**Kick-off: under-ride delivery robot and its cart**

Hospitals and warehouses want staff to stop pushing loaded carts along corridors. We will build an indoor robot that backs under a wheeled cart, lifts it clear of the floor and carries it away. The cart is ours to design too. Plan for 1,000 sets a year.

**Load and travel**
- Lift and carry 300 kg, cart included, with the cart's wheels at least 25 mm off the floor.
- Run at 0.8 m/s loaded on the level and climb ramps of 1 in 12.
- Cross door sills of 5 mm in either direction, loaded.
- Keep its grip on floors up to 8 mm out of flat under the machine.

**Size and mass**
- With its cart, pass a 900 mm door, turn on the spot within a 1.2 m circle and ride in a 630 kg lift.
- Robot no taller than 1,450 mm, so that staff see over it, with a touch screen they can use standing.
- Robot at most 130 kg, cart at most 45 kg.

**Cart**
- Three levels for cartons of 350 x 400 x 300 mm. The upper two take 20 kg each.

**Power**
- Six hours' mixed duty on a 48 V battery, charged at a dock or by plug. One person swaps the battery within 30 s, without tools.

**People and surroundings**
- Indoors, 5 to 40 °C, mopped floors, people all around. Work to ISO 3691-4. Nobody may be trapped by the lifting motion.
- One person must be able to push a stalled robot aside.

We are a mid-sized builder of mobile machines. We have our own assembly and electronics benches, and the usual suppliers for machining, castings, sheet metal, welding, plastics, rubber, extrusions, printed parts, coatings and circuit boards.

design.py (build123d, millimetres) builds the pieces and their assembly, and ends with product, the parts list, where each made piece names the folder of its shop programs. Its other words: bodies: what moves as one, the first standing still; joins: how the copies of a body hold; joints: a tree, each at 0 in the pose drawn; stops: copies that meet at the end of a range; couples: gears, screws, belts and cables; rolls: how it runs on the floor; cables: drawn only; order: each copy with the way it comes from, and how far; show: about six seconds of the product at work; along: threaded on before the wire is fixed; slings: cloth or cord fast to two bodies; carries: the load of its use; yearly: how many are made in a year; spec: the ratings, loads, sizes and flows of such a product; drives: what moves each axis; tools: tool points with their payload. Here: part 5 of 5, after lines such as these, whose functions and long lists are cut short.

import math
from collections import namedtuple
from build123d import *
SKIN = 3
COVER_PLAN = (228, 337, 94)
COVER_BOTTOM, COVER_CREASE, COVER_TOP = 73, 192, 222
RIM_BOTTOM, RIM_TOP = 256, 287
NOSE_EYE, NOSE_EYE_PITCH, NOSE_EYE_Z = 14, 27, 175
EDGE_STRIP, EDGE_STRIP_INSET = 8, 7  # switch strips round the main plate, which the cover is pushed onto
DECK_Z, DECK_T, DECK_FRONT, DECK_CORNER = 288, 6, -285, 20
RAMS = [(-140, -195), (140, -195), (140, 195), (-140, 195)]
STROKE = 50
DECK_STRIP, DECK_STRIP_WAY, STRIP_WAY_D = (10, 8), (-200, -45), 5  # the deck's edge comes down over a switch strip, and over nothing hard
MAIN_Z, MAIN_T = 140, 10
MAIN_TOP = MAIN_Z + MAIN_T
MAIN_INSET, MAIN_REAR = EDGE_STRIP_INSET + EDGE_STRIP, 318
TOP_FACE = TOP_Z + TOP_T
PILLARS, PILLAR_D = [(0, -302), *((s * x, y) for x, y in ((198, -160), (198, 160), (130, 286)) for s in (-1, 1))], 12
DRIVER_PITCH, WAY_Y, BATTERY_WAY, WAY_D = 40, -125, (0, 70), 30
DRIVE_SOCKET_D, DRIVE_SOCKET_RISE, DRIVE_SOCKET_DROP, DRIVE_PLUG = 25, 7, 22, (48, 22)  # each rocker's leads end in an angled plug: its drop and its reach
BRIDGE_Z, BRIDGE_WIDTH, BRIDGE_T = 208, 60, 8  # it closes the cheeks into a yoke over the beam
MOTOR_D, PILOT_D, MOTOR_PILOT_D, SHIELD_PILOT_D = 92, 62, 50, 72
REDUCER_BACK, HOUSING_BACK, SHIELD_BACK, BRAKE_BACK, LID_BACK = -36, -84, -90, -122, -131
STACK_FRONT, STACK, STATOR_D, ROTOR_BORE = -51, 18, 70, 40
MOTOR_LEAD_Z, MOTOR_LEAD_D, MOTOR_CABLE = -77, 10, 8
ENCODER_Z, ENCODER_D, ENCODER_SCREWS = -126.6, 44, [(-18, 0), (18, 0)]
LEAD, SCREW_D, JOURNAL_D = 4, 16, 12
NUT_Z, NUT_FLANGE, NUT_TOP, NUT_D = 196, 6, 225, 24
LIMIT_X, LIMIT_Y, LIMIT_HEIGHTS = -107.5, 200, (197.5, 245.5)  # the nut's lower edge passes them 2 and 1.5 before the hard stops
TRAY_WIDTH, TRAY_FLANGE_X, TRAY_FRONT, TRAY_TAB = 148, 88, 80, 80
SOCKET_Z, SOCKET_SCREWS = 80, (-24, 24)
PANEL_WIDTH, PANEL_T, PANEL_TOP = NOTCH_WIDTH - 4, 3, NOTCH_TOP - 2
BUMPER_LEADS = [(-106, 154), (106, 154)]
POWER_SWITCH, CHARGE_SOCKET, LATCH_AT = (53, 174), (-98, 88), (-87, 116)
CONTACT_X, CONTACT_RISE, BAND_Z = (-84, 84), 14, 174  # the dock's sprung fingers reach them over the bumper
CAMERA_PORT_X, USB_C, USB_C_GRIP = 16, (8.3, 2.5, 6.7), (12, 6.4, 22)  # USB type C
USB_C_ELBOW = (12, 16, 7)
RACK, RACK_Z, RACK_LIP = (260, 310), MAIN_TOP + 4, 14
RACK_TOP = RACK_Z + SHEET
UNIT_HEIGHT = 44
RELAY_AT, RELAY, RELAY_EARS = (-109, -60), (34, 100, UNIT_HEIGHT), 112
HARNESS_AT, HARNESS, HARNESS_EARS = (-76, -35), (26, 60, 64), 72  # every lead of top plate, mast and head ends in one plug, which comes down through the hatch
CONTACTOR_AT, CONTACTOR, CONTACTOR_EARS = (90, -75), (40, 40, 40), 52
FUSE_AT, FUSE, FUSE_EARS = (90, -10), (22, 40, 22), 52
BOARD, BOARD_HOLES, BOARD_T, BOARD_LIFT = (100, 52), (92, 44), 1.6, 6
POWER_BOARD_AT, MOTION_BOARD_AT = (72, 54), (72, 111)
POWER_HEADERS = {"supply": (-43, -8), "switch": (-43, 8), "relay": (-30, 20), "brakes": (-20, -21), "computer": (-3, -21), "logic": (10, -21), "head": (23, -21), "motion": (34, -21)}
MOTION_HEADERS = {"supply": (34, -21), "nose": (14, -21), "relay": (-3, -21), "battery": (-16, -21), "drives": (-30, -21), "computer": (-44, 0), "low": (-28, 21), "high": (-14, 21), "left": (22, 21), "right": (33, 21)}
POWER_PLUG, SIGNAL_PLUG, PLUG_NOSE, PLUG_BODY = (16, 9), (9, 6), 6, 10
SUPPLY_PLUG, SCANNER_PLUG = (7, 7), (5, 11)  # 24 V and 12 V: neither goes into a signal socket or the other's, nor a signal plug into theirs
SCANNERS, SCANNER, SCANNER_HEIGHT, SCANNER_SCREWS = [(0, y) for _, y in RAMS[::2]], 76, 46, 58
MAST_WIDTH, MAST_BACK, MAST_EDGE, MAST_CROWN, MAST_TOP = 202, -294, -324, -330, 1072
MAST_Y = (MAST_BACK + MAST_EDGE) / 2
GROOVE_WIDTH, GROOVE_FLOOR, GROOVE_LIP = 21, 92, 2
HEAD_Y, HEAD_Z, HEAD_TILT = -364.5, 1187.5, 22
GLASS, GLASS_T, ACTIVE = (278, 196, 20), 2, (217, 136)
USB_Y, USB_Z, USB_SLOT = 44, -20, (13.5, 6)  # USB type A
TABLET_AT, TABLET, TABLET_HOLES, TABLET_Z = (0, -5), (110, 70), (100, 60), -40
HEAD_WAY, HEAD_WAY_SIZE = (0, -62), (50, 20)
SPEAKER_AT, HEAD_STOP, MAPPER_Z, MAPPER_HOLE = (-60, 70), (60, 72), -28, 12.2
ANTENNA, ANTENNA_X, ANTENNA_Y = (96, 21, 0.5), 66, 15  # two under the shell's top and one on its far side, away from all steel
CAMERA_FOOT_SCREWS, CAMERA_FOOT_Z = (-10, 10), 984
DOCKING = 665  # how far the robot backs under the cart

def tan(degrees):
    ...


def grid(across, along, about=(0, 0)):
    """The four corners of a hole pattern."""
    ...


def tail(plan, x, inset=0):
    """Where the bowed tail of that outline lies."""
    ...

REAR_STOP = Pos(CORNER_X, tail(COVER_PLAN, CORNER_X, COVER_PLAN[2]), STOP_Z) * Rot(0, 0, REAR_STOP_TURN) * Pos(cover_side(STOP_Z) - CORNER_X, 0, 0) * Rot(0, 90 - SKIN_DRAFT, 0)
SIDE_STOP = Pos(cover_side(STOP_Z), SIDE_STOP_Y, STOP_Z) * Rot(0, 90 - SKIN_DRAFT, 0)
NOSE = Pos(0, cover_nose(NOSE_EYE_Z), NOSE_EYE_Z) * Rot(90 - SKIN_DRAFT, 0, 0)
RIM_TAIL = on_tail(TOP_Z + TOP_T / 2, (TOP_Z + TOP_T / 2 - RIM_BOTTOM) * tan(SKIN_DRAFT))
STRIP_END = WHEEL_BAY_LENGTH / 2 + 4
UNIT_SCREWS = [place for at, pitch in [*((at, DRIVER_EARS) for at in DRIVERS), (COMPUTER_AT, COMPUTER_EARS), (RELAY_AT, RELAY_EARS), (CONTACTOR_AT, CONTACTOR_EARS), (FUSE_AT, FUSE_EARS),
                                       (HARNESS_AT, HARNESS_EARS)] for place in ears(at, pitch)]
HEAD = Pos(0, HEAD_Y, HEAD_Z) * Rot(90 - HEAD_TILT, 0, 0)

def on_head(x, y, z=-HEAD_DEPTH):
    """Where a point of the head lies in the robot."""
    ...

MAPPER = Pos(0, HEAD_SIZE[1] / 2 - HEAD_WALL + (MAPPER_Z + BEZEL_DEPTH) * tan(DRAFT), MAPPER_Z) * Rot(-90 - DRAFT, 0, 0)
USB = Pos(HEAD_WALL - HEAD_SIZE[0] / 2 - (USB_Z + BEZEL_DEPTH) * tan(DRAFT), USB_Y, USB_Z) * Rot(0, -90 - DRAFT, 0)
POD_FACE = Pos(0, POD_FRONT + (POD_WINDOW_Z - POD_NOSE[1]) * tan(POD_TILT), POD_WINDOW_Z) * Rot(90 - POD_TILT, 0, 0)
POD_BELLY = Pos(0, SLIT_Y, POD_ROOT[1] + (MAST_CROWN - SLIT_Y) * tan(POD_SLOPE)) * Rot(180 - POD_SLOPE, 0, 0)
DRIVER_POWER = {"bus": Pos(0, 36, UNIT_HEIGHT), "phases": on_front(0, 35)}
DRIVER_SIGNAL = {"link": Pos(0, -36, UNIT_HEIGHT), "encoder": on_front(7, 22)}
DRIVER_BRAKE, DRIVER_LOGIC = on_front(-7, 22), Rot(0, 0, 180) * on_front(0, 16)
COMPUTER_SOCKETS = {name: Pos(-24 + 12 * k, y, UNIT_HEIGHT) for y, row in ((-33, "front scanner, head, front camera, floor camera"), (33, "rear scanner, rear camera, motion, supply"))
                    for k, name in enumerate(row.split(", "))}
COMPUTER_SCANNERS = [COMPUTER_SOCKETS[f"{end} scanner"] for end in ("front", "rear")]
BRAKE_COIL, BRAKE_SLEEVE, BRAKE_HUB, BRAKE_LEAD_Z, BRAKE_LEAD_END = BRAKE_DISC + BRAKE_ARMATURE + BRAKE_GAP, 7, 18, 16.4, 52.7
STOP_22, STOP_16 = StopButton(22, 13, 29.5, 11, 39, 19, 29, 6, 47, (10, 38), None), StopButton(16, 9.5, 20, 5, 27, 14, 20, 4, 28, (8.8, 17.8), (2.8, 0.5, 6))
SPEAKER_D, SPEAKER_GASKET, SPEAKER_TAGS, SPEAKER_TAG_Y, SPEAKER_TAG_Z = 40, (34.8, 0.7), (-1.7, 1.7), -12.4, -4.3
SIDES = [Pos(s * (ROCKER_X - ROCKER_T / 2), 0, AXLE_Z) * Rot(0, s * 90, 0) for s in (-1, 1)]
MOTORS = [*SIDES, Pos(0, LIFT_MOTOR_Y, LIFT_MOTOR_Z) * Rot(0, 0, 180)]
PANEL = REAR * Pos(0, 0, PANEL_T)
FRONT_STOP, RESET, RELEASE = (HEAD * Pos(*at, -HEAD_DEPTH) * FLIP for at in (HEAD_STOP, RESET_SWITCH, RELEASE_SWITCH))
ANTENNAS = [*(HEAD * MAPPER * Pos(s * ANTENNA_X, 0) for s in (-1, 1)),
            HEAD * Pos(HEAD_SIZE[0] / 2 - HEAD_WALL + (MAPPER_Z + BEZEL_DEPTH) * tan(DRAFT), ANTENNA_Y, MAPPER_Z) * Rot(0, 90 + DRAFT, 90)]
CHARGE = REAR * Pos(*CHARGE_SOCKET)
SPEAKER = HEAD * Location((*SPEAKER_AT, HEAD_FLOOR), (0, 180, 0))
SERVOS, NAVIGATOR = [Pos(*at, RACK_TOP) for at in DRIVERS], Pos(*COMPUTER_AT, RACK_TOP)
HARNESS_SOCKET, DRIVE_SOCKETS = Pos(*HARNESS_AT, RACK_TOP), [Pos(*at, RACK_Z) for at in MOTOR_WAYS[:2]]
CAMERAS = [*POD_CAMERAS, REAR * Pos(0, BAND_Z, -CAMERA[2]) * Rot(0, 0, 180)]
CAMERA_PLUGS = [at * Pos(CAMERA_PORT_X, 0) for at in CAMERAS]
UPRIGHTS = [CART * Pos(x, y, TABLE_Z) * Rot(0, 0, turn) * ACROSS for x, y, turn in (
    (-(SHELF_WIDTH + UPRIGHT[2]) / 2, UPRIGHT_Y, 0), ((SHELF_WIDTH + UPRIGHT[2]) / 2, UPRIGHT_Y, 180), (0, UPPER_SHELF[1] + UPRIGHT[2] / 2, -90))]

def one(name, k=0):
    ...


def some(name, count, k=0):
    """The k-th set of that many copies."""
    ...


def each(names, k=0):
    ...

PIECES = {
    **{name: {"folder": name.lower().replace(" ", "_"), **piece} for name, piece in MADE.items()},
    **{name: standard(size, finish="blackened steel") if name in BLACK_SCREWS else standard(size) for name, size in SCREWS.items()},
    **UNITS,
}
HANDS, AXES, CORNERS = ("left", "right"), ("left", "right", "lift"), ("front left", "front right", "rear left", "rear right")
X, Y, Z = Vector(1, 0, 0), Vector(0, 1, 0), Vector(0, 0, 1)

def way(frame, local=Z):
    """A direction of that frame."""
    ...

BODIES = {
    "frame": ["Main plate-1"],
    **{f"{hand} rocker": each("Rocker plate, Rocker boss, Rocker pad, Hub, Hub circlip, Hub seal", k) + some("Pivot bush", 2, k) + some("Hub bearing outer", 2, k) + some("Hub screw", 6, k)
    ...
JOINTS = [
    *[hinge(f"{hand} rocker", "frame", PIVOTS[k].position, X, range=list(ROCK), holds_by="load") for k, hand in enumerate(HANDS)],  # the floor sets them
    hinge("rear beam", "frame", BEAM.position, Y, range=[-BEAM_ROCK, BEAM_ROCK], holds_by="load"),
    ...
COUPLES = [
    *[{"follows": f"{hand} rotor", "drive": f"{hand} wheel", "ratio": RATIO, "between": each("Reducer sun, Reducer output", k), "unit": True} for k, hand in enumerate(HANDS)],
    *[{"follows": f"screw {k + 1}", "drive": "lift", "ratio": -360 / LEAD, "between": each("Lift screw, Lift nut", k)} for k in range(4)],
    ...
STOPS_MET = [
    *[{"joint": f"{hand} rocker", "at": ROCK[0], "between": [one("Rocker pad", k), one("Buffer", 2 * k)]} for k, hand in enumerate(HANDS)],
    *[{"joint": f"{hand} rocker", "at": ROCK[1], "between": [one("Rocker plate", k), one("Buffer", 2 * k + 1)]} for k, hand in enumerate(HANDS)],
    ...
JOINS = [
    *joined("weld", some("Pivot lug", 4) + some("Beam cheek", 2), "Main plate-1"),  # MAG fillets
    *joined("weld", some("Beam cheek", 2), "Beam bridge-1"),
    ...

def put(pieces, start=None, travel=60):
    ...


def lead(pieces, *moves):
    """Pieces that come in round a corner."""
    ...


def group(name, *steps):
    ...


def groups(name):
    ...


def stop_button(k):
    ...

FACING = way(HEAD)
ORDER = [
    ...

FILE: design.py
    group("electronics", put("Electronics tray-1"), put(some("Unit nut", len(UNIT_SCREWS)) + some("Board nut", 8), -Z, 10),
          put(some("Drive socket", 2), -Z, 20), put(some("Drive socket nut", 2), Z, 20), put(some("Grommet", 2), Z, 20),
          put(some("Servo driver", 3) + each("Navigation computer, Safety relay, Contactor, Main fuse, Harness socket"), Z),
          put(some("Unit screw", len(UNIT_SCREWS)), Z), put(some("Board spacer", 8), Z), put(each("Power board, Motion board"), Z), put(some("Board screw", 8), Z),
          put(some("Driver power plug", 6)[::2] + some("Driver signal plug", 6)[::2] + some("Computer plug", 5) + some("Computer scanner plug", 2) + ["Computer supply plug-1"], Z, 20),
          put(some("Driver power plug", 6)[1::2] + some("Driver signal plug", 6)[1::2] + some("Driver brake plug", 3), -Y, 90), lead(some("Driver logic plug", 3), 8 * Y, 60 * Z)),
    group("rear panel", put("Rear panel-1"), put("Latch nut-1", -Y, 10), put("Charge socket-1", -Y), put(each("Power switch, Charge socket nut") + some("Charge contact", 2), Y, 40),
          put(["Switch nut-1", *some("Contact nut", 2)], -Y), put("Stereo camera-3", -Y), put(some("Camera screw", 2, 2), Y), put("Rear camera plug-1", -Y, 20)),
    group("door", put("Battery door-1"), put(some("Door pad", 2), -Y, 10), put(each("Hinge fixed leaf, Hinge moving leaf"), Y, 20), put(some("Hinge screw", 4)[::2], Y, 20)),
    group("cover", put("Lower cover-1"), put("Nose sensor-1", -way(NOSE), 20), *stop_button(0), *stop_button(1)),
    group("liner", put("Slot liner-1"), put(some("Hatch nut", 4), -Z, 10)),
    group("cameras", put("Camera bracket-1"), put(some("Camera bracket nut", 2), -Y, 5),
          *[step for k in range(2) for step in (put(one("Stereo camera", k), way(CAMERAS[k]), 30), put(some("Camera screw", 2, k), -way(CAMERAS[k]), 12))],
          *[put(one("Camera plug", k), -way(CAMERAS[k]), 20) for k in range(2)]),
    group("pod", put("Camera pod-1"), put("Floor window-1", -way(POD_BELLY), 15), put("Window frame-1", way(POD_FACE), 20), put("Front window-1", way(POD_FACE), 20)),
    group("head shell", put("Head shell-1"), *[lead([one("Antenna", k)], -20 * way(at), 60 * FACING) for k, at in enumerate(ANTENNAS)],
          put(each("Reset switch, Release switch"), -FACING, 40), put(some("Switch nut", 3)[1:], FACING),
          put(each("Speaker, Speaker cone, Speaker gasket, Speaker terminals"), FACING), put("Mapping camera-1", -way(HEAD * MAPPER), 20),
          put("USB socket-1", -way(HEAD * USB), 20), put(each("Head stop collar, Head stop mushroom"), -FACING, 30), put("Head stop ring-1", FACING), put("Head stop contacts-1", FACING)),
    group("screen", put("Bezel-1"), put(some("Bezel insert", 4), -FACING, 10), put("Display-1", FACING, 20)),
    group("mast", put("Mast-1"), put("Light strip-1", -X, 20), put("Light strip-2", X, 20), put(some("Diffuser", 2), Z, 800), put("@cameras", -Y),
          put(some("Mast sleeve", 2), Y), put(some("Camera bracket screw", 2), Y), put("@pod", -Y, 90), put(some("Pod screw", 2), Y),
          put("Head bracket-1", Z), put(some("Head bracket screw", 4), Z, 30), put("@head shell", FACING, 80), put(some("Head screw", 4), FACING),
          put("Neck cover-1", Y, 90), put(some("Neck screw", 2), FACING), put("Display computer-1", FACING), put(some("Computer screw", 4), FACING), put("@screen", FACING, 30),
          put(some("Bezel screw", 4), -FACING)),
    group("limits", put("Limit bracket-1"), put(some("Limit switch nut", 4), Y, 10), put(some("Limit switch", 2), -Y, 20), put(some("Limit switch screw", 4), -Y, 20)),
    group("top", put("Top plate-1"), put(groups("guide"), -Z), put(some("Guide screw", 16)[::2], Z, 30), put(some("Laser scanner", 2), -Z), put(some("Scanner screw", 8), Z, 30), put("@limits", -Z),
          put(some("Limit bracket screw", 2), -Z, 20), put(["Deck strip-1", *some("Rim spacer", 2)], Z, 20), put("Rim foam-1", -X, 20), put("Rim foam-2", X, 20),
          put("Rim-1", Z), put(some("Rim screw", 2), Z, 20),
          *[put(one("Rim tail screw", k), way(at), 20) for k, at in enumerate(RIM_TAIL)], put("Mast foot-1", Z, 20), put("@mast", Z), put(some("Mast screw", 4), -Z)),
    *[group(f"skin {k + 1}", put(one("Inner skin", k)), put(some("Shelf nut", 4, k), -way(UPRIGHTS[k]), 10)) for k in range(2)],
    *[group(f"upright {k + 1}", put(one("Upright hoop", k)), put(one("Outer skin", k), -way(UPRIGHTS[k])), put(inner, way(UPRIGHTS[k])))
      for k, inner in enumerate(("@skin 1", "@skin 2", "Outer skin-4"))],
    group("lower shelf", put("Lower shelf-1"), put(some("Shelf rib", 2), -Z), put(some("Rib plug", 2), X, 20), put(some("Rib plug", 2, 1), -X, 20)),
    group("cart", put("Cart leg-1"), put("Cart rail-1", Z), put("Cart rail-5", Z), put(["Cart leg-2", "Cart leg-3"], Z, 320), put("Cart rail-2", Z), put("Cart rail-6", Z),
          put("Cart leg-4", Z, 320), put(["Cart rail-3", "Cart rail-4"], Z), put(some("Cart bearer", 2) + some("Cart gusset", 8) + some("Cart foot", 4), -Z), put("Cart table-1", Z), put([f"@upright {k}" for k in (1, 2, 3)], Z),
          put(some("Bearer plug", 2), -Y, 20), put(some("Bearer plug", 2, 1), Y, 20), put(some("Grip strip", 2), -Z, 20),
          *[put(each("Cart castor, Cart fork, Cart wheel", k), -Z) for k in range(4)], put(some("Cart castor nut", 4), Z, 20), put(["@lower shelf", "Upper shelf-1"], -Y, 700),
          *[lead(some("Shelf screw", 2, k), (30 if k < 2 else -30) * X, 20 * Z, -500 * Y) for k in range(4)]),
    put("Main plate-1"), put(some("Pivot lug", 4), -Z), put(some("Beam cheek", 2), Z), put("Beam bridge-1", Z),
    put(some("Post", 6) + some("Cover pillar", len(PILLARS)) + some("Wheel arch", 2), Z), put(some("Arch screw", 8), Z),
    put(some("Post foot screw", 6) + some("Pillar screw", len(PILLARS)) + some("Buffer", 4) + some("Beam buffer", 2), -Z),
    put("@rear beam", -Z, 150), put("Pivot pin-3", Y, 110), put("Pivot circlip-3", -Y, 10),
    put(["Nose strip-1", *some("Tail strip", 2)], Z, 20), put(groups("screw"), Z), put(some("Block screw", 16), Z, 140),
    put(some("Lift spacer", 4), Z), put("@lift drive", Z, 260), put(some("Lift plate washer", 4), -Z), put(some("Lift plate screw", 4), -Z),
    {"put": ["Belt-1"], "in_place": "wound"},  # it is endless: laid slack over the pulleys' flanges from above while the idlers are out
    # each idler slides in over the motor plate, pushing the belt's back before it, and is screwed down; the plate then tensions the belt
    *[lead([f"@idler {k + 1}"], -75 * Y, 60 * Z) for k in range(2)], put(some("Idler washer", 2), Z), put(some("Idler screw", 2), Z),
    *[step for k, hand in enumerate(HANDS) for step in (put(f"@{hand} rocker", -Z, 150), put(one("Pivot pin", k), -way(SIDES[k]), 90), put(one("Pivot circlip", k), way(SIDES[k]), 10))],
    put("@battery bay", -Z), put(some("Tray screw", 6), -Z),
    put(some("Tray spacer", 6), Z), put("@electronics", Z, 140), put(some("Electronics tray screw", 6), Z),
    put(some("Drive plug", 2), -Z, 140),  # for a new tread the robot is jacked up, and a rocker drops out with its plug and pin drawn
    put("@cover", Z, 220), put("@rear panel", Y, 70), put(each("Bumper rail, Bumper cushion"), Y, 30), put(some("Panel screw", 2), Y),
    put("@liner", Z, 70), put(some("Cover screw", len(PILLARS)), Z),
    # the top plate goes on, and comes off for the belt or the cover, in one with its mast, rim, guides, scanners and all their leads, which part at the one plug
    put("@top", Z, 120), put(some("Post top screw", 6), Z, 30), put("Hatch-1", Z, 80), put(some("Hatch screw", 4), Z, 80), put("Harness plug-1", Z, 80),
    # each ram is turned to height on its screw; guides and heads are tightened where screw and deck have put them
    *[{**put(ram, Z, 100), "lead": LEAD, "at": [*at, NUT_Z]} for ram, at in zip(groups("ram"), RAMS)], put(some("Guide screw", 16)[1::2], Z, 30),
    put(some("Stop washer", 4), Z, 30), put(some("Stop screw", 4), Z, 30), put("Bellows-1", Z, 30), put("Deck-1", Z, 30), put(some("Deck screw", 16), Z, 20),
    put("Battery-1", Y, 260), put("@door", Y, 30), put(some("Hinge screw", 4)[1::2], Y, 20), put(each("Latch stud, Door latch"), Y, 30),
    put("@cart", Y, 100), put("Lower carton-1", -Y, 400), lead(["Upper carton-1"], 14 * Z, -500 * Y), put(each("Bag, Tape roll"), Z, 200),
]

# Cables
# Ties hold them to tray and posts, and those up the mast share a braided sleeve where they pass metal edges; neither is drawn

BEND = 3.4  # the radius of a bend, in diameters
DECKED, HIGH = RACK_TOP + UNIT_HEIGHT + PLUG_BODY / 2, 215  # the heights at which cables cross the electronics tray
BESIDE_BRIDGE = -BRIDGE_WIDTH / 2 - 11  # where the rear camera's lead crosses the beam
HEADER_TOP, BIG_HEADER_TOP = (RACK_TOP + BOARD_LIFT + BOARD_T + high for high in (7, 11))
RED, BLACK, GREY, BLUE, ORANGE, YELLOW = (f"{colour} rubber" for colour in ("red", "black", "grey", "blue", "orange", "yellow"))


def spot(frame, x=0, y=0, z=0):
    return (frame * Pos(x, y, z)).position


def cable(d, finish, *route, start=()):
    """A cable on the frame that runs straight from corner to corner and rounds each."""
    points = [Vector(corner) for corner in route]
    ways = [(b - a).normalized() for a, b in zip(points, points[1:])]
    through = [(points[0], ways[0])]
    for corner, before, after in zip(points[1:], ways, ways[1:]):
        reach = BEND * d * tan(before.get_angle(after) / 2)
        through += [(corner - before * reach, before), (corner + after * reach, after)]
    return {"d": d, "finish": finish, "through": [*start, *(["frame", list(point), list(along)] for point, along in through + [(points[-1], ways[-1])])]}


def header(board, name, z):
    """The corners from a header on one of the two boards up to that height."""
    centre, headers = (POWER_BOARD_AT, POWER_HEADERS) if board == "power" else (MOTION_BOARD_AT, MOTION_HEADERS)
    x, y = Vector(*centre).X + headers[name][0], Vector(*centre).Y + headers[name][1]
    return [(x, y, BIG_HEADER_TOP if board == "power" and name not in ("head", "motion") else HEADER_TOP), (x, y, z)]


def socket(name, z=DECKED):
    """The corners from one of the computer's plugs, out over its nearer end and up to that height."""
    place = COMPUTER_SOCKETS[name]
    out, edge = math.copysign(1, place.position.Y), (SCANNER_PLUG if "scanner" in name else SIGNAL_PLUG)[1] / 2 + 1
    return [spot(NAVIGATOR * place, 0, out * y, rise) for y, rise in ((edge, PLUG_BODY / 2), (12, PLUG_BODY / 2), (32, z - RACK_TOP - UNIT_HEIGHT))]


def motor_cables(k, d, finish, radius, z, plug_at, offset, outlet):
    """From a wheel motor to its plug beside the rocker's pivot, and from that socket to the driver; the lift motor's runs through a grommet instead."""
    end = spot(SERVOS[k] * plug_at, z=PLUG_BODY)
    start = [[f"{HANDS[k]} rocker" if k < 2 else "frame", list(spot(MOTORS[k], 0, -r, z)), list(way(MOTORS[k], -Y))] for r in (radius, max(radius + 3, MOTOR_D / 2 + 2))]
    rise = [(end.X, WAY_Y + offset, RACK_Z + DRIVE_SOCKET_RISE if k < 2 else MAIN_Z - 4), (end.X, WAY_Y + offset, end.Z), end]
    if k == 2:
        return [cable(d, finish, *rise, start=start)]
    mouth = spot(DRIVE_SOCKETS[k], (2 * k - 1) * outlet, DRIVE_PLUG[1], -DRIVE_SOCKET_DROP - DRIVE_PLUG[0])
    return [cable(d, finish, mouth + 2 * Y, mouth, start=start), cable(d, finish, *rise)]


def up_the_mast(name):
    """The corners from the harness plug, under the top plate and over the scanners' plane, into that lead's lane of the mast."""
    x, z = HOOD_WAYS[name]
    return [(x, HARNESS_FRONT, z), (x, -255, z), (*LANES[name], z)]


def round_the_hatch(x, y, z):
    """The corners from behind the hatch, along its left side, to the harness plug."""
    return [(x, 17 - x, z), (x, y, z), (HARNESS_LEFT, y, z)]


def over_the_drivers(k, y):
    """The corners from the harness socket's right side, in the k-th lane toward the boards."""
    return [(HARNESS_RIGHT, -31 - 6 * k, HIGH), (18 + 6 * k, -31 - 6 * k, HIGH), (18 + 6 * k, y, HIGH)]


def into_head(lane, z):
    """The corners from a lane of the mast through the head's back, to that depth."""
    inside = on_head(lane[0], HEAD_WAY[1], z)
    return [(*lane, inside.Z - (lane[1] - inside.Y) * tan(HEAD_TILT)), inside]


def into_pod(k, lane, reach):
    """The corners from a lane of the mast through its front wall to a camera's plug, whose lead runs straight for that reach."""
    end, bend = (spot(CAMERA_PLUGS[k], z=-USB_C_GRIP[2] - run) for run in (0, reach))
    y = max(bend.Y, POD_LANE_Y)
    return [(*lane, RIM_TOP + 40), (end.X, y, RIM_TOP + 120), *[(end.X, y, bend.Z)] * (y > bend.Y), bend, end]


def strip_lead(y):
    """From the left end of a switch strip, over wheel and belt, to the safety relay."""
    lane = RELAY_AT[1] + y / 4
    return cable(3, YELLOW, (-STRIP_X, y, MAIN_TOP), (-STRIP_X, y, 166), (-185, lane, 195), (RELAY_AT[0] - RELAY[0] / 2, lane, 195))


def bumper_link(x, z):
    """From the bumper to the tail strip beside it."""
    s = -math.copysign(1, x)
    return cable(3, YELLOW, spot(PANEL, x, z), (-x, 302, z), (s * 128, 302, 165), (s * 150, tail(COVER_PLAN, 150, EDGE_STRIP_INSET + EDGE_STRIP / 2), MAIN_TOP))


def logic(k, side):
    return spot(SERVOS[k] * DRIVER_LOGIC, -side * (SUPPLY_PLUG[0] / 2 + 1), 0, PLUG_BODY / 2)


def bus(k, x, y=0):
    return spot(SERVOS[k] * DRIVER_POWER["bus"], x, y, PLUG_BODY / 2)


def link(k, x):
    return spot(SERVOS[k] * DRIVER_SIGNAL["link"], x, 0, PLUG_BODY / 2)


LANES = {"stop": (-15.5, -308.5), "buttons": (9.5, -309), "network": (-3.9, -308.5), "front camera": (0.3, -311.5), "floor camera": (4.4, -311.5), "supply": (15.5, -308.5),
         "left": (1.5, -305), "right": (5, -305)}
HOOD_WAYS = {"stop": (-84, 264), "network": (-76, 264), "front camera": (-84, 257), "left": (-76, 257), "right": (-68, 257), "floor camera": (-84, 250), "buttons": (-76, 250), "supply": (-68, 250)}
POD_LANE_Y, STRIP_X, STRIP_LEAD_Y = -316, COVER_PLAN[0] - EDGE_STRIP_INSET - EDGE_STRIP / 2, STRIP_END + 8
TABLET_SOCKET_Z = TABLET_Z + BOARD_T + 4
RELAY_REAR, RELAY_FRONT, RELAY_SIDE = RELAY_AT[1] + RELAY[1] / 2, RELAY_AT[1] - RELAY[1] / 2, RELAY_AT[0] + RELAY[0] / 2
(HARNESS_LEFT, HARNESS_FRONT), _, _, (HARNESS_RIGHT, HARNESS_REAR) = grid(*HARNESS[:2], HARNESS_AT)
SOCKET_TOP, SOCKET_Y = SOCKET_Z + 10, TRAY_FRONT - 9
BRAKE_LANES = [(58, 3.5, 0), (61, 6.5, 0), (61, 6.5, 3)]  # the supply of left, right and lift brake: its x beside the drivers, its place along the plug, and how far it runs over and before the others

# Rails
#   48 V, 40 A fuse: battery -> battery socket -> main fuse -> contactor -> the three drivers' bus plugs, and back by the minus lead; 6 mm2, 28 A at the wheels' peak
#   48 V, 3 A fuse: main fuse -> power board, through the power switch
#   24 V, 1.55 A at most from the power board: navigation computer with scanners and cameras, safety relay and the contactor's coil
#   24 V, 2.15 A at most from a second converter: the three drivers' logic and encoders, 0.3 A, which so stay on when the contactor drops; and the brake supply
#   24 V brake supply, 1.85 A at most: that converter -> the safety relay's 2 A contact -> a diode each -> the brake plugs of driver 1, 2 and 3, by a red two-core cable each.
#     The contact is shut while the contactor is in, and for the release button
#   12 V, 1.5 A at most from the power board: display computer with radios, display and speaker; motion board, and through it light strips and limit switches
#   5 V and 3.3 V, 0.1 A on the motion board: nose sensor, controller, inertial unit
#   54.6 V, 5 A in: charge socket or docking contacts -> battery socket -> the pack's protection board, which lets current only in there, so the contacts are dead off the dock
# Loads and inputs
#   left, right and lift motor: servo driver 1, 2 and 3, by an orange cable of 3 x 1.5 mm2 and five Hall leads; 8 A rated, 14 A peak
#   their brakes: the same driver's brake output, which switches the brake supply, 0.62 A to open and half that voltage to hold, by a red cable; their encoder boards: its 5 V encoder input, by a grey cable
#   drivers: the motion board by CAN, looped from plug to plug with the safety relay's two torque-off channels and its call for limited speed
#   side, rear and head stop button, and the loop of nose strip, tail strips and bumper: inputs of the safety relay, by yellow cables. The drivers brake at 0.15 g, or at 0.1 g when backing and 0.09 g down a ramp,
#     or stop the lift at once; then contactor and torque drop, the brakes close, and all stays so until the reset button has been pressed and let go
#   deck strip: an input of the safety relay, by a yellow cable; it stops the lift at once, which may then only rise
#   scanners' field outputs: the same braking, but the contactor stays in, and the robot goes on when the field is clear. The relay narrows their fields for cart and dock
#     only while the drivers hold the speed to 0.15 m/s; the motion board asks for that, and reads the cause of each stop, by CAN
#   release button: an input of the safety relay, which shuts its brake contact only while it is held, with the torque off and no stop button down; the power switch cuts it too.
#     The motion board then has driver 1 and 2 open the wheel brakes; the lift's stays closed
#   battery: charge, temperature and "charger on" by CAN to the motion board, which holds the drives while a plug or the dock is on
#   scanners and stereo cameras: data and supply from the navigation computer; antennas, mapping camera, USB socket, speaker and display: from the display computer
#   limit switches and nose sensor: inputs of the motion board; light strips: its two switched outputs; there is no fan
CABLES = [
    cable(5, RED, (7, SOCKET_Y, SOCKET_TOP), (7, SOCKET_Y, 196), (12, 38, 196), (FUSE_AT[0], 2, 196), (FUSE_AT[0], 2, RACK_TOP + FUSE[2])),
    cable(5, RED, (FUSE_AT[0], FUSE_AT[1] - FUSE[1] / 2, 168), (FUSE_AT[0], CONTACTOR_AT[1] + CONTACTOR[1] / 2, 168)),
    cable(5, RED, (82, -66, RACK_TOP + CONTACTOR[2]), (82, -66, HIGH + 2), (82, -1, DECKED + 4), bus(1, 9, -2)),
    cable(5, BLACK, (-7, SOCKET_Y, SOCKET_TOP), (-7, SOCKET_Y, DECKED), bus(2, -4, 5.5)),
    *[cable(5, colour, bus(k, s * 9, y), bus(2, -s * 9, y)) for k, s in ((0, 1), (1, -1)) for colour, y in ((RED, -2.7), (BLACK, 2.7))],
    cable(2.5, RED, (FUSE_AT[0] - FUSE[0] / 2, -20, 170), (66, -20, 170), (66, 10, 190), *header("power", "supply", 190)[::-1]),
    cable(2.5, BLACK, bus(1, -6, 5.5), (34, 30, DECKED), (29, 50, DECKED), (29, 50, BIG_HEADER_TOP)),
    cable(4, BLACK, (corner := spot(PANEL * Pos(*POWER_SWITCH), 0, 8, -24)), (corner.X, corner.Y, 208), (corner.X, 222, 208), (33, 160, 190), (33, 100, 190), *header("power", "switch", 190)[::-1]),
    cable(4, BLACK, spot(CHARGE, z=-12), (-CHARGE_SOCKET[0], SOCKET_Y, CHARGE_SOCKET[1]), (18, SOCKET_Y, SOCKET_Z)),
    *[cable(3, colour, (x, MAIN_REAR + PANEL_T - 14, BAND_Z), (x, 296, BAND_Z), (x, 275, 202), (0.6 * x, 208, 201), (x / 30, 165, 168), (x / 30, 77.5, 168), (x / 30, 77.5, SOCKET_TOP))
      for x, colour in zip(CONTACT_X, (RED, BLACK))],
    cable(3, BLUE, (0, SOCKET_Y - 1, SOCKET_TOP), (0, SOCKET_Y - 1, 184), (20, 84, 184), *header("motion", "battery", 184)[::-1]),
    *[cable(2.5, RED, *header("power", "brakes", 186 + over), (x, 15, 182 + over), (x, end.Y - over, 165 + over), (end.X, end.Y - over, 165), end)
      for at, (x, along, over) in zip(SERVOS, BRAKE_LANES) for end in [spot(at * DRIVER_BRAKE, 0, -SUPPLY_PLUG[1] / 2 - 1, along)]],
    *[run for k in range(3) for run in motor_cables(k, MOTOR_CABLE, ORANGE, STATOR_D / 2, MOTOR_LEAD_Z, DRIVER_POWER["phases"], -4, 5)],
    *[run for k in range(3) for run in motor_cables(k, 3, RED, BRAKE_LEAD_END, SHIELD_BACK - BRAKE_LEAD_Z, DRIVER_BRAKE, 5, -2)],
    *[run for k in range(3) for run in motor_cables(k, 3, GREY, ENCODER_D / 2 - 2, ENCODER_Z + BOARD_T + 1, DRIVER_SIGNAL["encoder"], 5, -7)],
    cable(3, BLACK, *header("power", "logic", 188), (76, 12, 183), (58, 15, logic(1, 1).Z), logic(1, 1)),
    *[cable(3, BLACK, logic(k, s), logic(2, -s)) for k, s in ((0, 1), (1, -1))],
    cable(3, BLUE, *header("motion", "drives", 211), (62, 60, 211), (62, -45, 211), (62, -71, DECKED), link(1, 5.5)),
    *[cable(4, BLUE, link(k, s * 5.5), link(2, -s * 5.5)) for k, s in ((0, 1), (1, -1))],
    cable(3, YELLOW, (RELAY_SIDE, -71, 190), (-80, -71, 190), (-66, -71, DECKED), link(0, -5.5)),
    cable(3, YELLOW, (-103, RELAY_FRONT, 168), (-103, -148, 168), (CONTACTOR_AT[0], -148, 168), (CONTACTOR_AT[0], CONTACTOR_AT[1] - CONTACTOR[1] / 2, 168)),
    cable(4, YELLOW, (corner := spot(SIDE_STOP, -5, STOP_22.block[1] / 2, 5 - STOP_22.depth)), corner + 12 * Y, (corner.X - 6, -142, 200), (-119, -142, 200), (-119, -125, 192), (-119, RELAY_FRONT, 192)),
    cable(4, YELLOW, spot(REAR_STOP, 5, -14, -STOP_22.depth), (corner := spot(REAR_STOP, 5, -14, -STOP_22.depth - 15)), (corner.X, corner.Y, 200), (168, 24, 200), (130, 24, 200),
          (100, 24, 168), (-98, 24, 168), (-98, RELAY_REAR, 168)),
    strip_lead(-STRIP_LEAD_Y), strip_lead(STRIP_LEAD_Y), *[bumper_link(*at) for at in BUMPER_LEADS],
    cable(3, YELLOW, *[(STRIP_X, s * STRIP_LEAD_Y, z) for s, z in ((-1, MAIN_TOP), (-1, 175), (1, 175), (1, MAIN_TOP))]),
    cable(4, BLACK, *header("power", "relay", 191), (40, 40, 185), (20, 28, 180), (-120, 28, 180), (-120, RELAY_REAR, 180)),
    cable(3, BLUE, *header("motion", "relay", 194), (60, 56, 194), (20, 56, 191), (-3, 36, 190), (RELAY_AT[0], 36, 190), (RELAY_AT[0], RELAY_REAR, 190)),
    cable(3, BLACK, *header("power", "computer", 198), (12, 100, 198), (12, 146, DECKED), (-58, 146, DECKED), spot(NAVIGATOR * COMPUTER_SOCKETS["supply"], 0, 4.5, PLUG_BODY / 2)),
    cable(3, BLACK, *header("power", "motion", 190), *header("motion", "supply", 190)[::-1]),
    cable(4, BLACK, *socket("rear camera", HIGH), (-70, 172, HIGH), (BESIDE_BRIDGE, 205, HIGH),
          (BESIDE_BRIDGE, (corner := spot(CAMERA_PLUGS[2], 0, USB_C_GRIP[1] / 2 - USB_C_ELBOW[1], -USB_C_ELBOW[2] / 2)).Y, 213), (CAMERA_PORT_X, corner.Y, 213), corner),
    cable(3, GREY, *socket("motion", HIGH - 5), (-20, 160, HIGH - 5), *header("motion", "computer", HIGH - 5)[::-1]),
    cable(3, GREY, spot(NOSE, 16, 0, -SKIN - 12.25), (16, -305, NOSE_EYE_Z), (72, -275, 205), (72, -150, 205), (104, -100, 208), (104, 60, 208), *header("motion", "nose", 208)[::-1]),
    # from the harness socket: head stop, buttons, deck strip and both scanners' fields to the safety relay, then the leads to the computer and the boards
    *[cable(3, YELLOW, (HARNESS_LEFT, y, HIGH), (RELAY_AT[0], y, HIGH), (RELAY_AT[0], y, RACK_TOP + UNIT_HEIGHT)) for y in range(-58, -17, 10)],
    *[cable(d, finish, *socket(name)[:2], (x, 10, DECKED), (x, HARNESS_REAR, DECKED))
      for name, d, finish, x in (("front scanner", 4, BLACK, -85), ("head", 5, BLUE, -79), ("front camera", 4, BLACK, -73), ("floor camera", 4, BLACK, -67))],
    cable(4, BLACK, (corner := spot(NAVIGATOR * COMPUTER_SCANNERS[1], -SCANNER_PLUG[0] / 2 - 1, 0, PLUG_BODY / 2)), (-114, corner.Y, DECKED), (-114, 50, HIGH), (-85, 10, HIGH), (-85, HARNESS_REAR, HIGH)),
    *[cable(d, GREY, *over_the_drivers(k, 70 - 3 * k), *header("motion", name, HIGH)[::-1]) for k, (name, d) in enumerate((("low", 3), ("high", 3), ("left", 2.5), ("right", 2.5)))],
    cable(4, BLACK, *over_the_drivers(4, -15), *header("power", "head", HIGH)[::-1]),
    # from the harness plug
    cable(4, BLACK, (-SCANNER / 2, SCANNERS[0][1], 264), (-68, SCANNERS[0][1], 264), (-68, HARNESS_FRONT, 264)),
    cable(4, BLACK, (-SCANNER / 2, 175, 257), (-50, 175, 257), (-70, 159, 257), *round_the_hatch(-142, -15, 257)),
    *[cable(3, GREY, (LIMIT_X + 15, LIMIT_Y - 5, start), (x, LIMIT_Y - 5, start), *[(x, LIMIT_Y - 5, z)] * (start < COVER_TOP), (x, 165, z), *round_the_hatch(-148, -25, z))
      for start, x, z in zip(LIMIT_HEIGHTS, (-72, -80), (258, 251))],
    cable(3, YELLOW, (*DECK_STRIP_WAY, TOP_FACE), (*DECK_STRIP_WAY, 260), (HARNESS_LEFT, DECK_STRIP_WAY[1], 260)),
    cable(4, YELLOW, *up_the_mast("stop"), *into_head(LANES["stop"], -22), on_head(HEAD_STOP[0], 25, -22), spot(FRONT_STOP, 0, 8.9, -26)),
    cable(4, YELLOW, *up_the_mast("buttons"), *[(x, MAST_Y, CAMERA_FOOT_Z + z) for x, z in ((LANES["buttons"][0], -70), (2, -20), (2, 20), (LANES["buttons"][0], 70))],  # between the sleeves
          *into_head(LANES["buttons"], -22), spot(RELEASE, -30, 2, -24), spot(RELEASE, -7.8, 2, -24)),
    cable(3, YELLOW, spot(RESET, 7, -4, -24), spot(RELEASE, -7, -4, -24)),
    *[cable(d, finish, *up_the_mast(name), *into_head(LANES[name], TABLET_SOCKET_Z), on_head(LANES[name][0], TABLET_AT[1] - 34, TABLET_SOCKET_Z))
      for name, d, finish in (("supply", 4, BLACK), ("network", 5, BLUE))],
    *[cable(4, BLACK, *up_the_mast(name), *into_pod(k, LANES[name], reach)) for k, (name, reach) in enumerate((("front camera", 32), ("floor camera", 8.2)))],
    *[cable(2.5, GREY, *up_the_mast(hand), (*LANES[hand], MAST_TOP + 14), (s * (GROOVE_FLOOR + 3.2), MAST_Y, MAST_TOP + 14), (s * (GROOVE_FLOOR + 3.2), MAST_Y, MAST_TOP - 4))
      for hand, s in zip(HANDS, (-1, 1))],
    # in the head
    *[cable(1.2, BLACK, on_head(x, TABLET_AT[1] + 34, TABLET_SOCKET_Z), on_head(x, y, TABLET_SOCKET_Z), spot(at, along, 0, -ANTENNA[2]))
      for at, (x, y, along) in zip(ANTENNAS, ((-18, 80, 42), (18, 80, -42), (38, 42, 30)))],
    cable(3, GREY, on_head(10, TABLET_AT[1] + 29, TABLET_SOCKET_Z + 4), on_head(10, TABLET_AT[1] + 29, -GLASS_T - 5)),
    *[cable(1.5, colour, on_head(-38 - x, TABLET_AT[1] + 34, TABLET_SOCKET_Z), on_head(-38 - x, 42, TABLET_SOCKET_Z), spot(SPEAKER, x, SPEAKER_TAG_Y, -13), spot(SPEAKER, x, SPEAKER_TAG_Y, SPEAKER_TAG_Z))
      for x, colour in zip(SPEAKER_TAGS, (RED, BLACK))],
    cable(3, BLACK, on_head(0, TABLET_AT[1] + 34, TABLET_SOCKET_Z), on_head(0, 45, TABLET_SOCKET_Z), on_head(0, 65, MAPPER_Z), spot(HEAD * MAPPER, z=-14)),
    cable(3, BLACK, on_head(-24, TABLET_AT[1] + 29, TABLET_SOCKET_Z + 4), on_head(-24, TABLET_AT[1] + 29, USB_Z), on_head(-60, USB_Y, USB_Z), spot(HEAD * USB, z=-18)),
]

WHEEL_TORQUE = 23  # 1.25 N m x 20 x 0.92, up to 2400 rpm of the motor, which is 1 m/s
product = {
    "name": "Under-ride lifting delivery robot with its cart",
    "yearly": 1000,
    "pieces": PIECES,
    "bodies": BODIES,
    "joins": JOINS,
    "joints": JOINTS,
    "stops": STOPS_MET,
    "couples": COUPLES,
    "slings": [["Bellows-1", "frame", "deck"]],
    "drives": [
        *[{"joint": f"{hand} wheel", "by": each("Stator, Rotor", k), "rated": WHEEL_TORQUE, "peak": 40, "speed": 720, "brake": True} for k, hand in enumerate(HANDS)],
        {"joint": "lift", "by": each("Stator, Rotor", 2), "rated": 4500, "peak": 7000, "speed": 10, "brake": True},
    ],
    "tools": [{"on": "Deck-1", "at": [0, 0, DECK_Z + DECK_T], "payload_kg": 300}],
    "rolls": {"along": list(-Y), "wheels": [[f"{hand} wheel", one("Tread", k)] for k, hand in enumerate(HANDS)] + [[f"{corner} castor", one("Castor tyres", k)] for k, corner in enumerate(CORNERS)]},
    "carries": [{"on": ["Deck-1"], "newtons": 2950}],
    "cables": CABLES,
    "order": ORDER,
    "show": [
        {"light": True, "seconds": 0.4},
        {"move": {"roll": -DOCKING, "cart": DOCKING}, "seconds": 2},
        {"move": {"lift": STROKE}, "seconds": 1.4},
        {"move": {"roll": 200}, "seconds": 2},
        {"move": {"lift": 0}, "seconds": 1.2},
    ],
    "spec": {"grams": 115000 + 38500, "volts": 48, "run_hours": 6, "size": [None, None, 1282]},
}
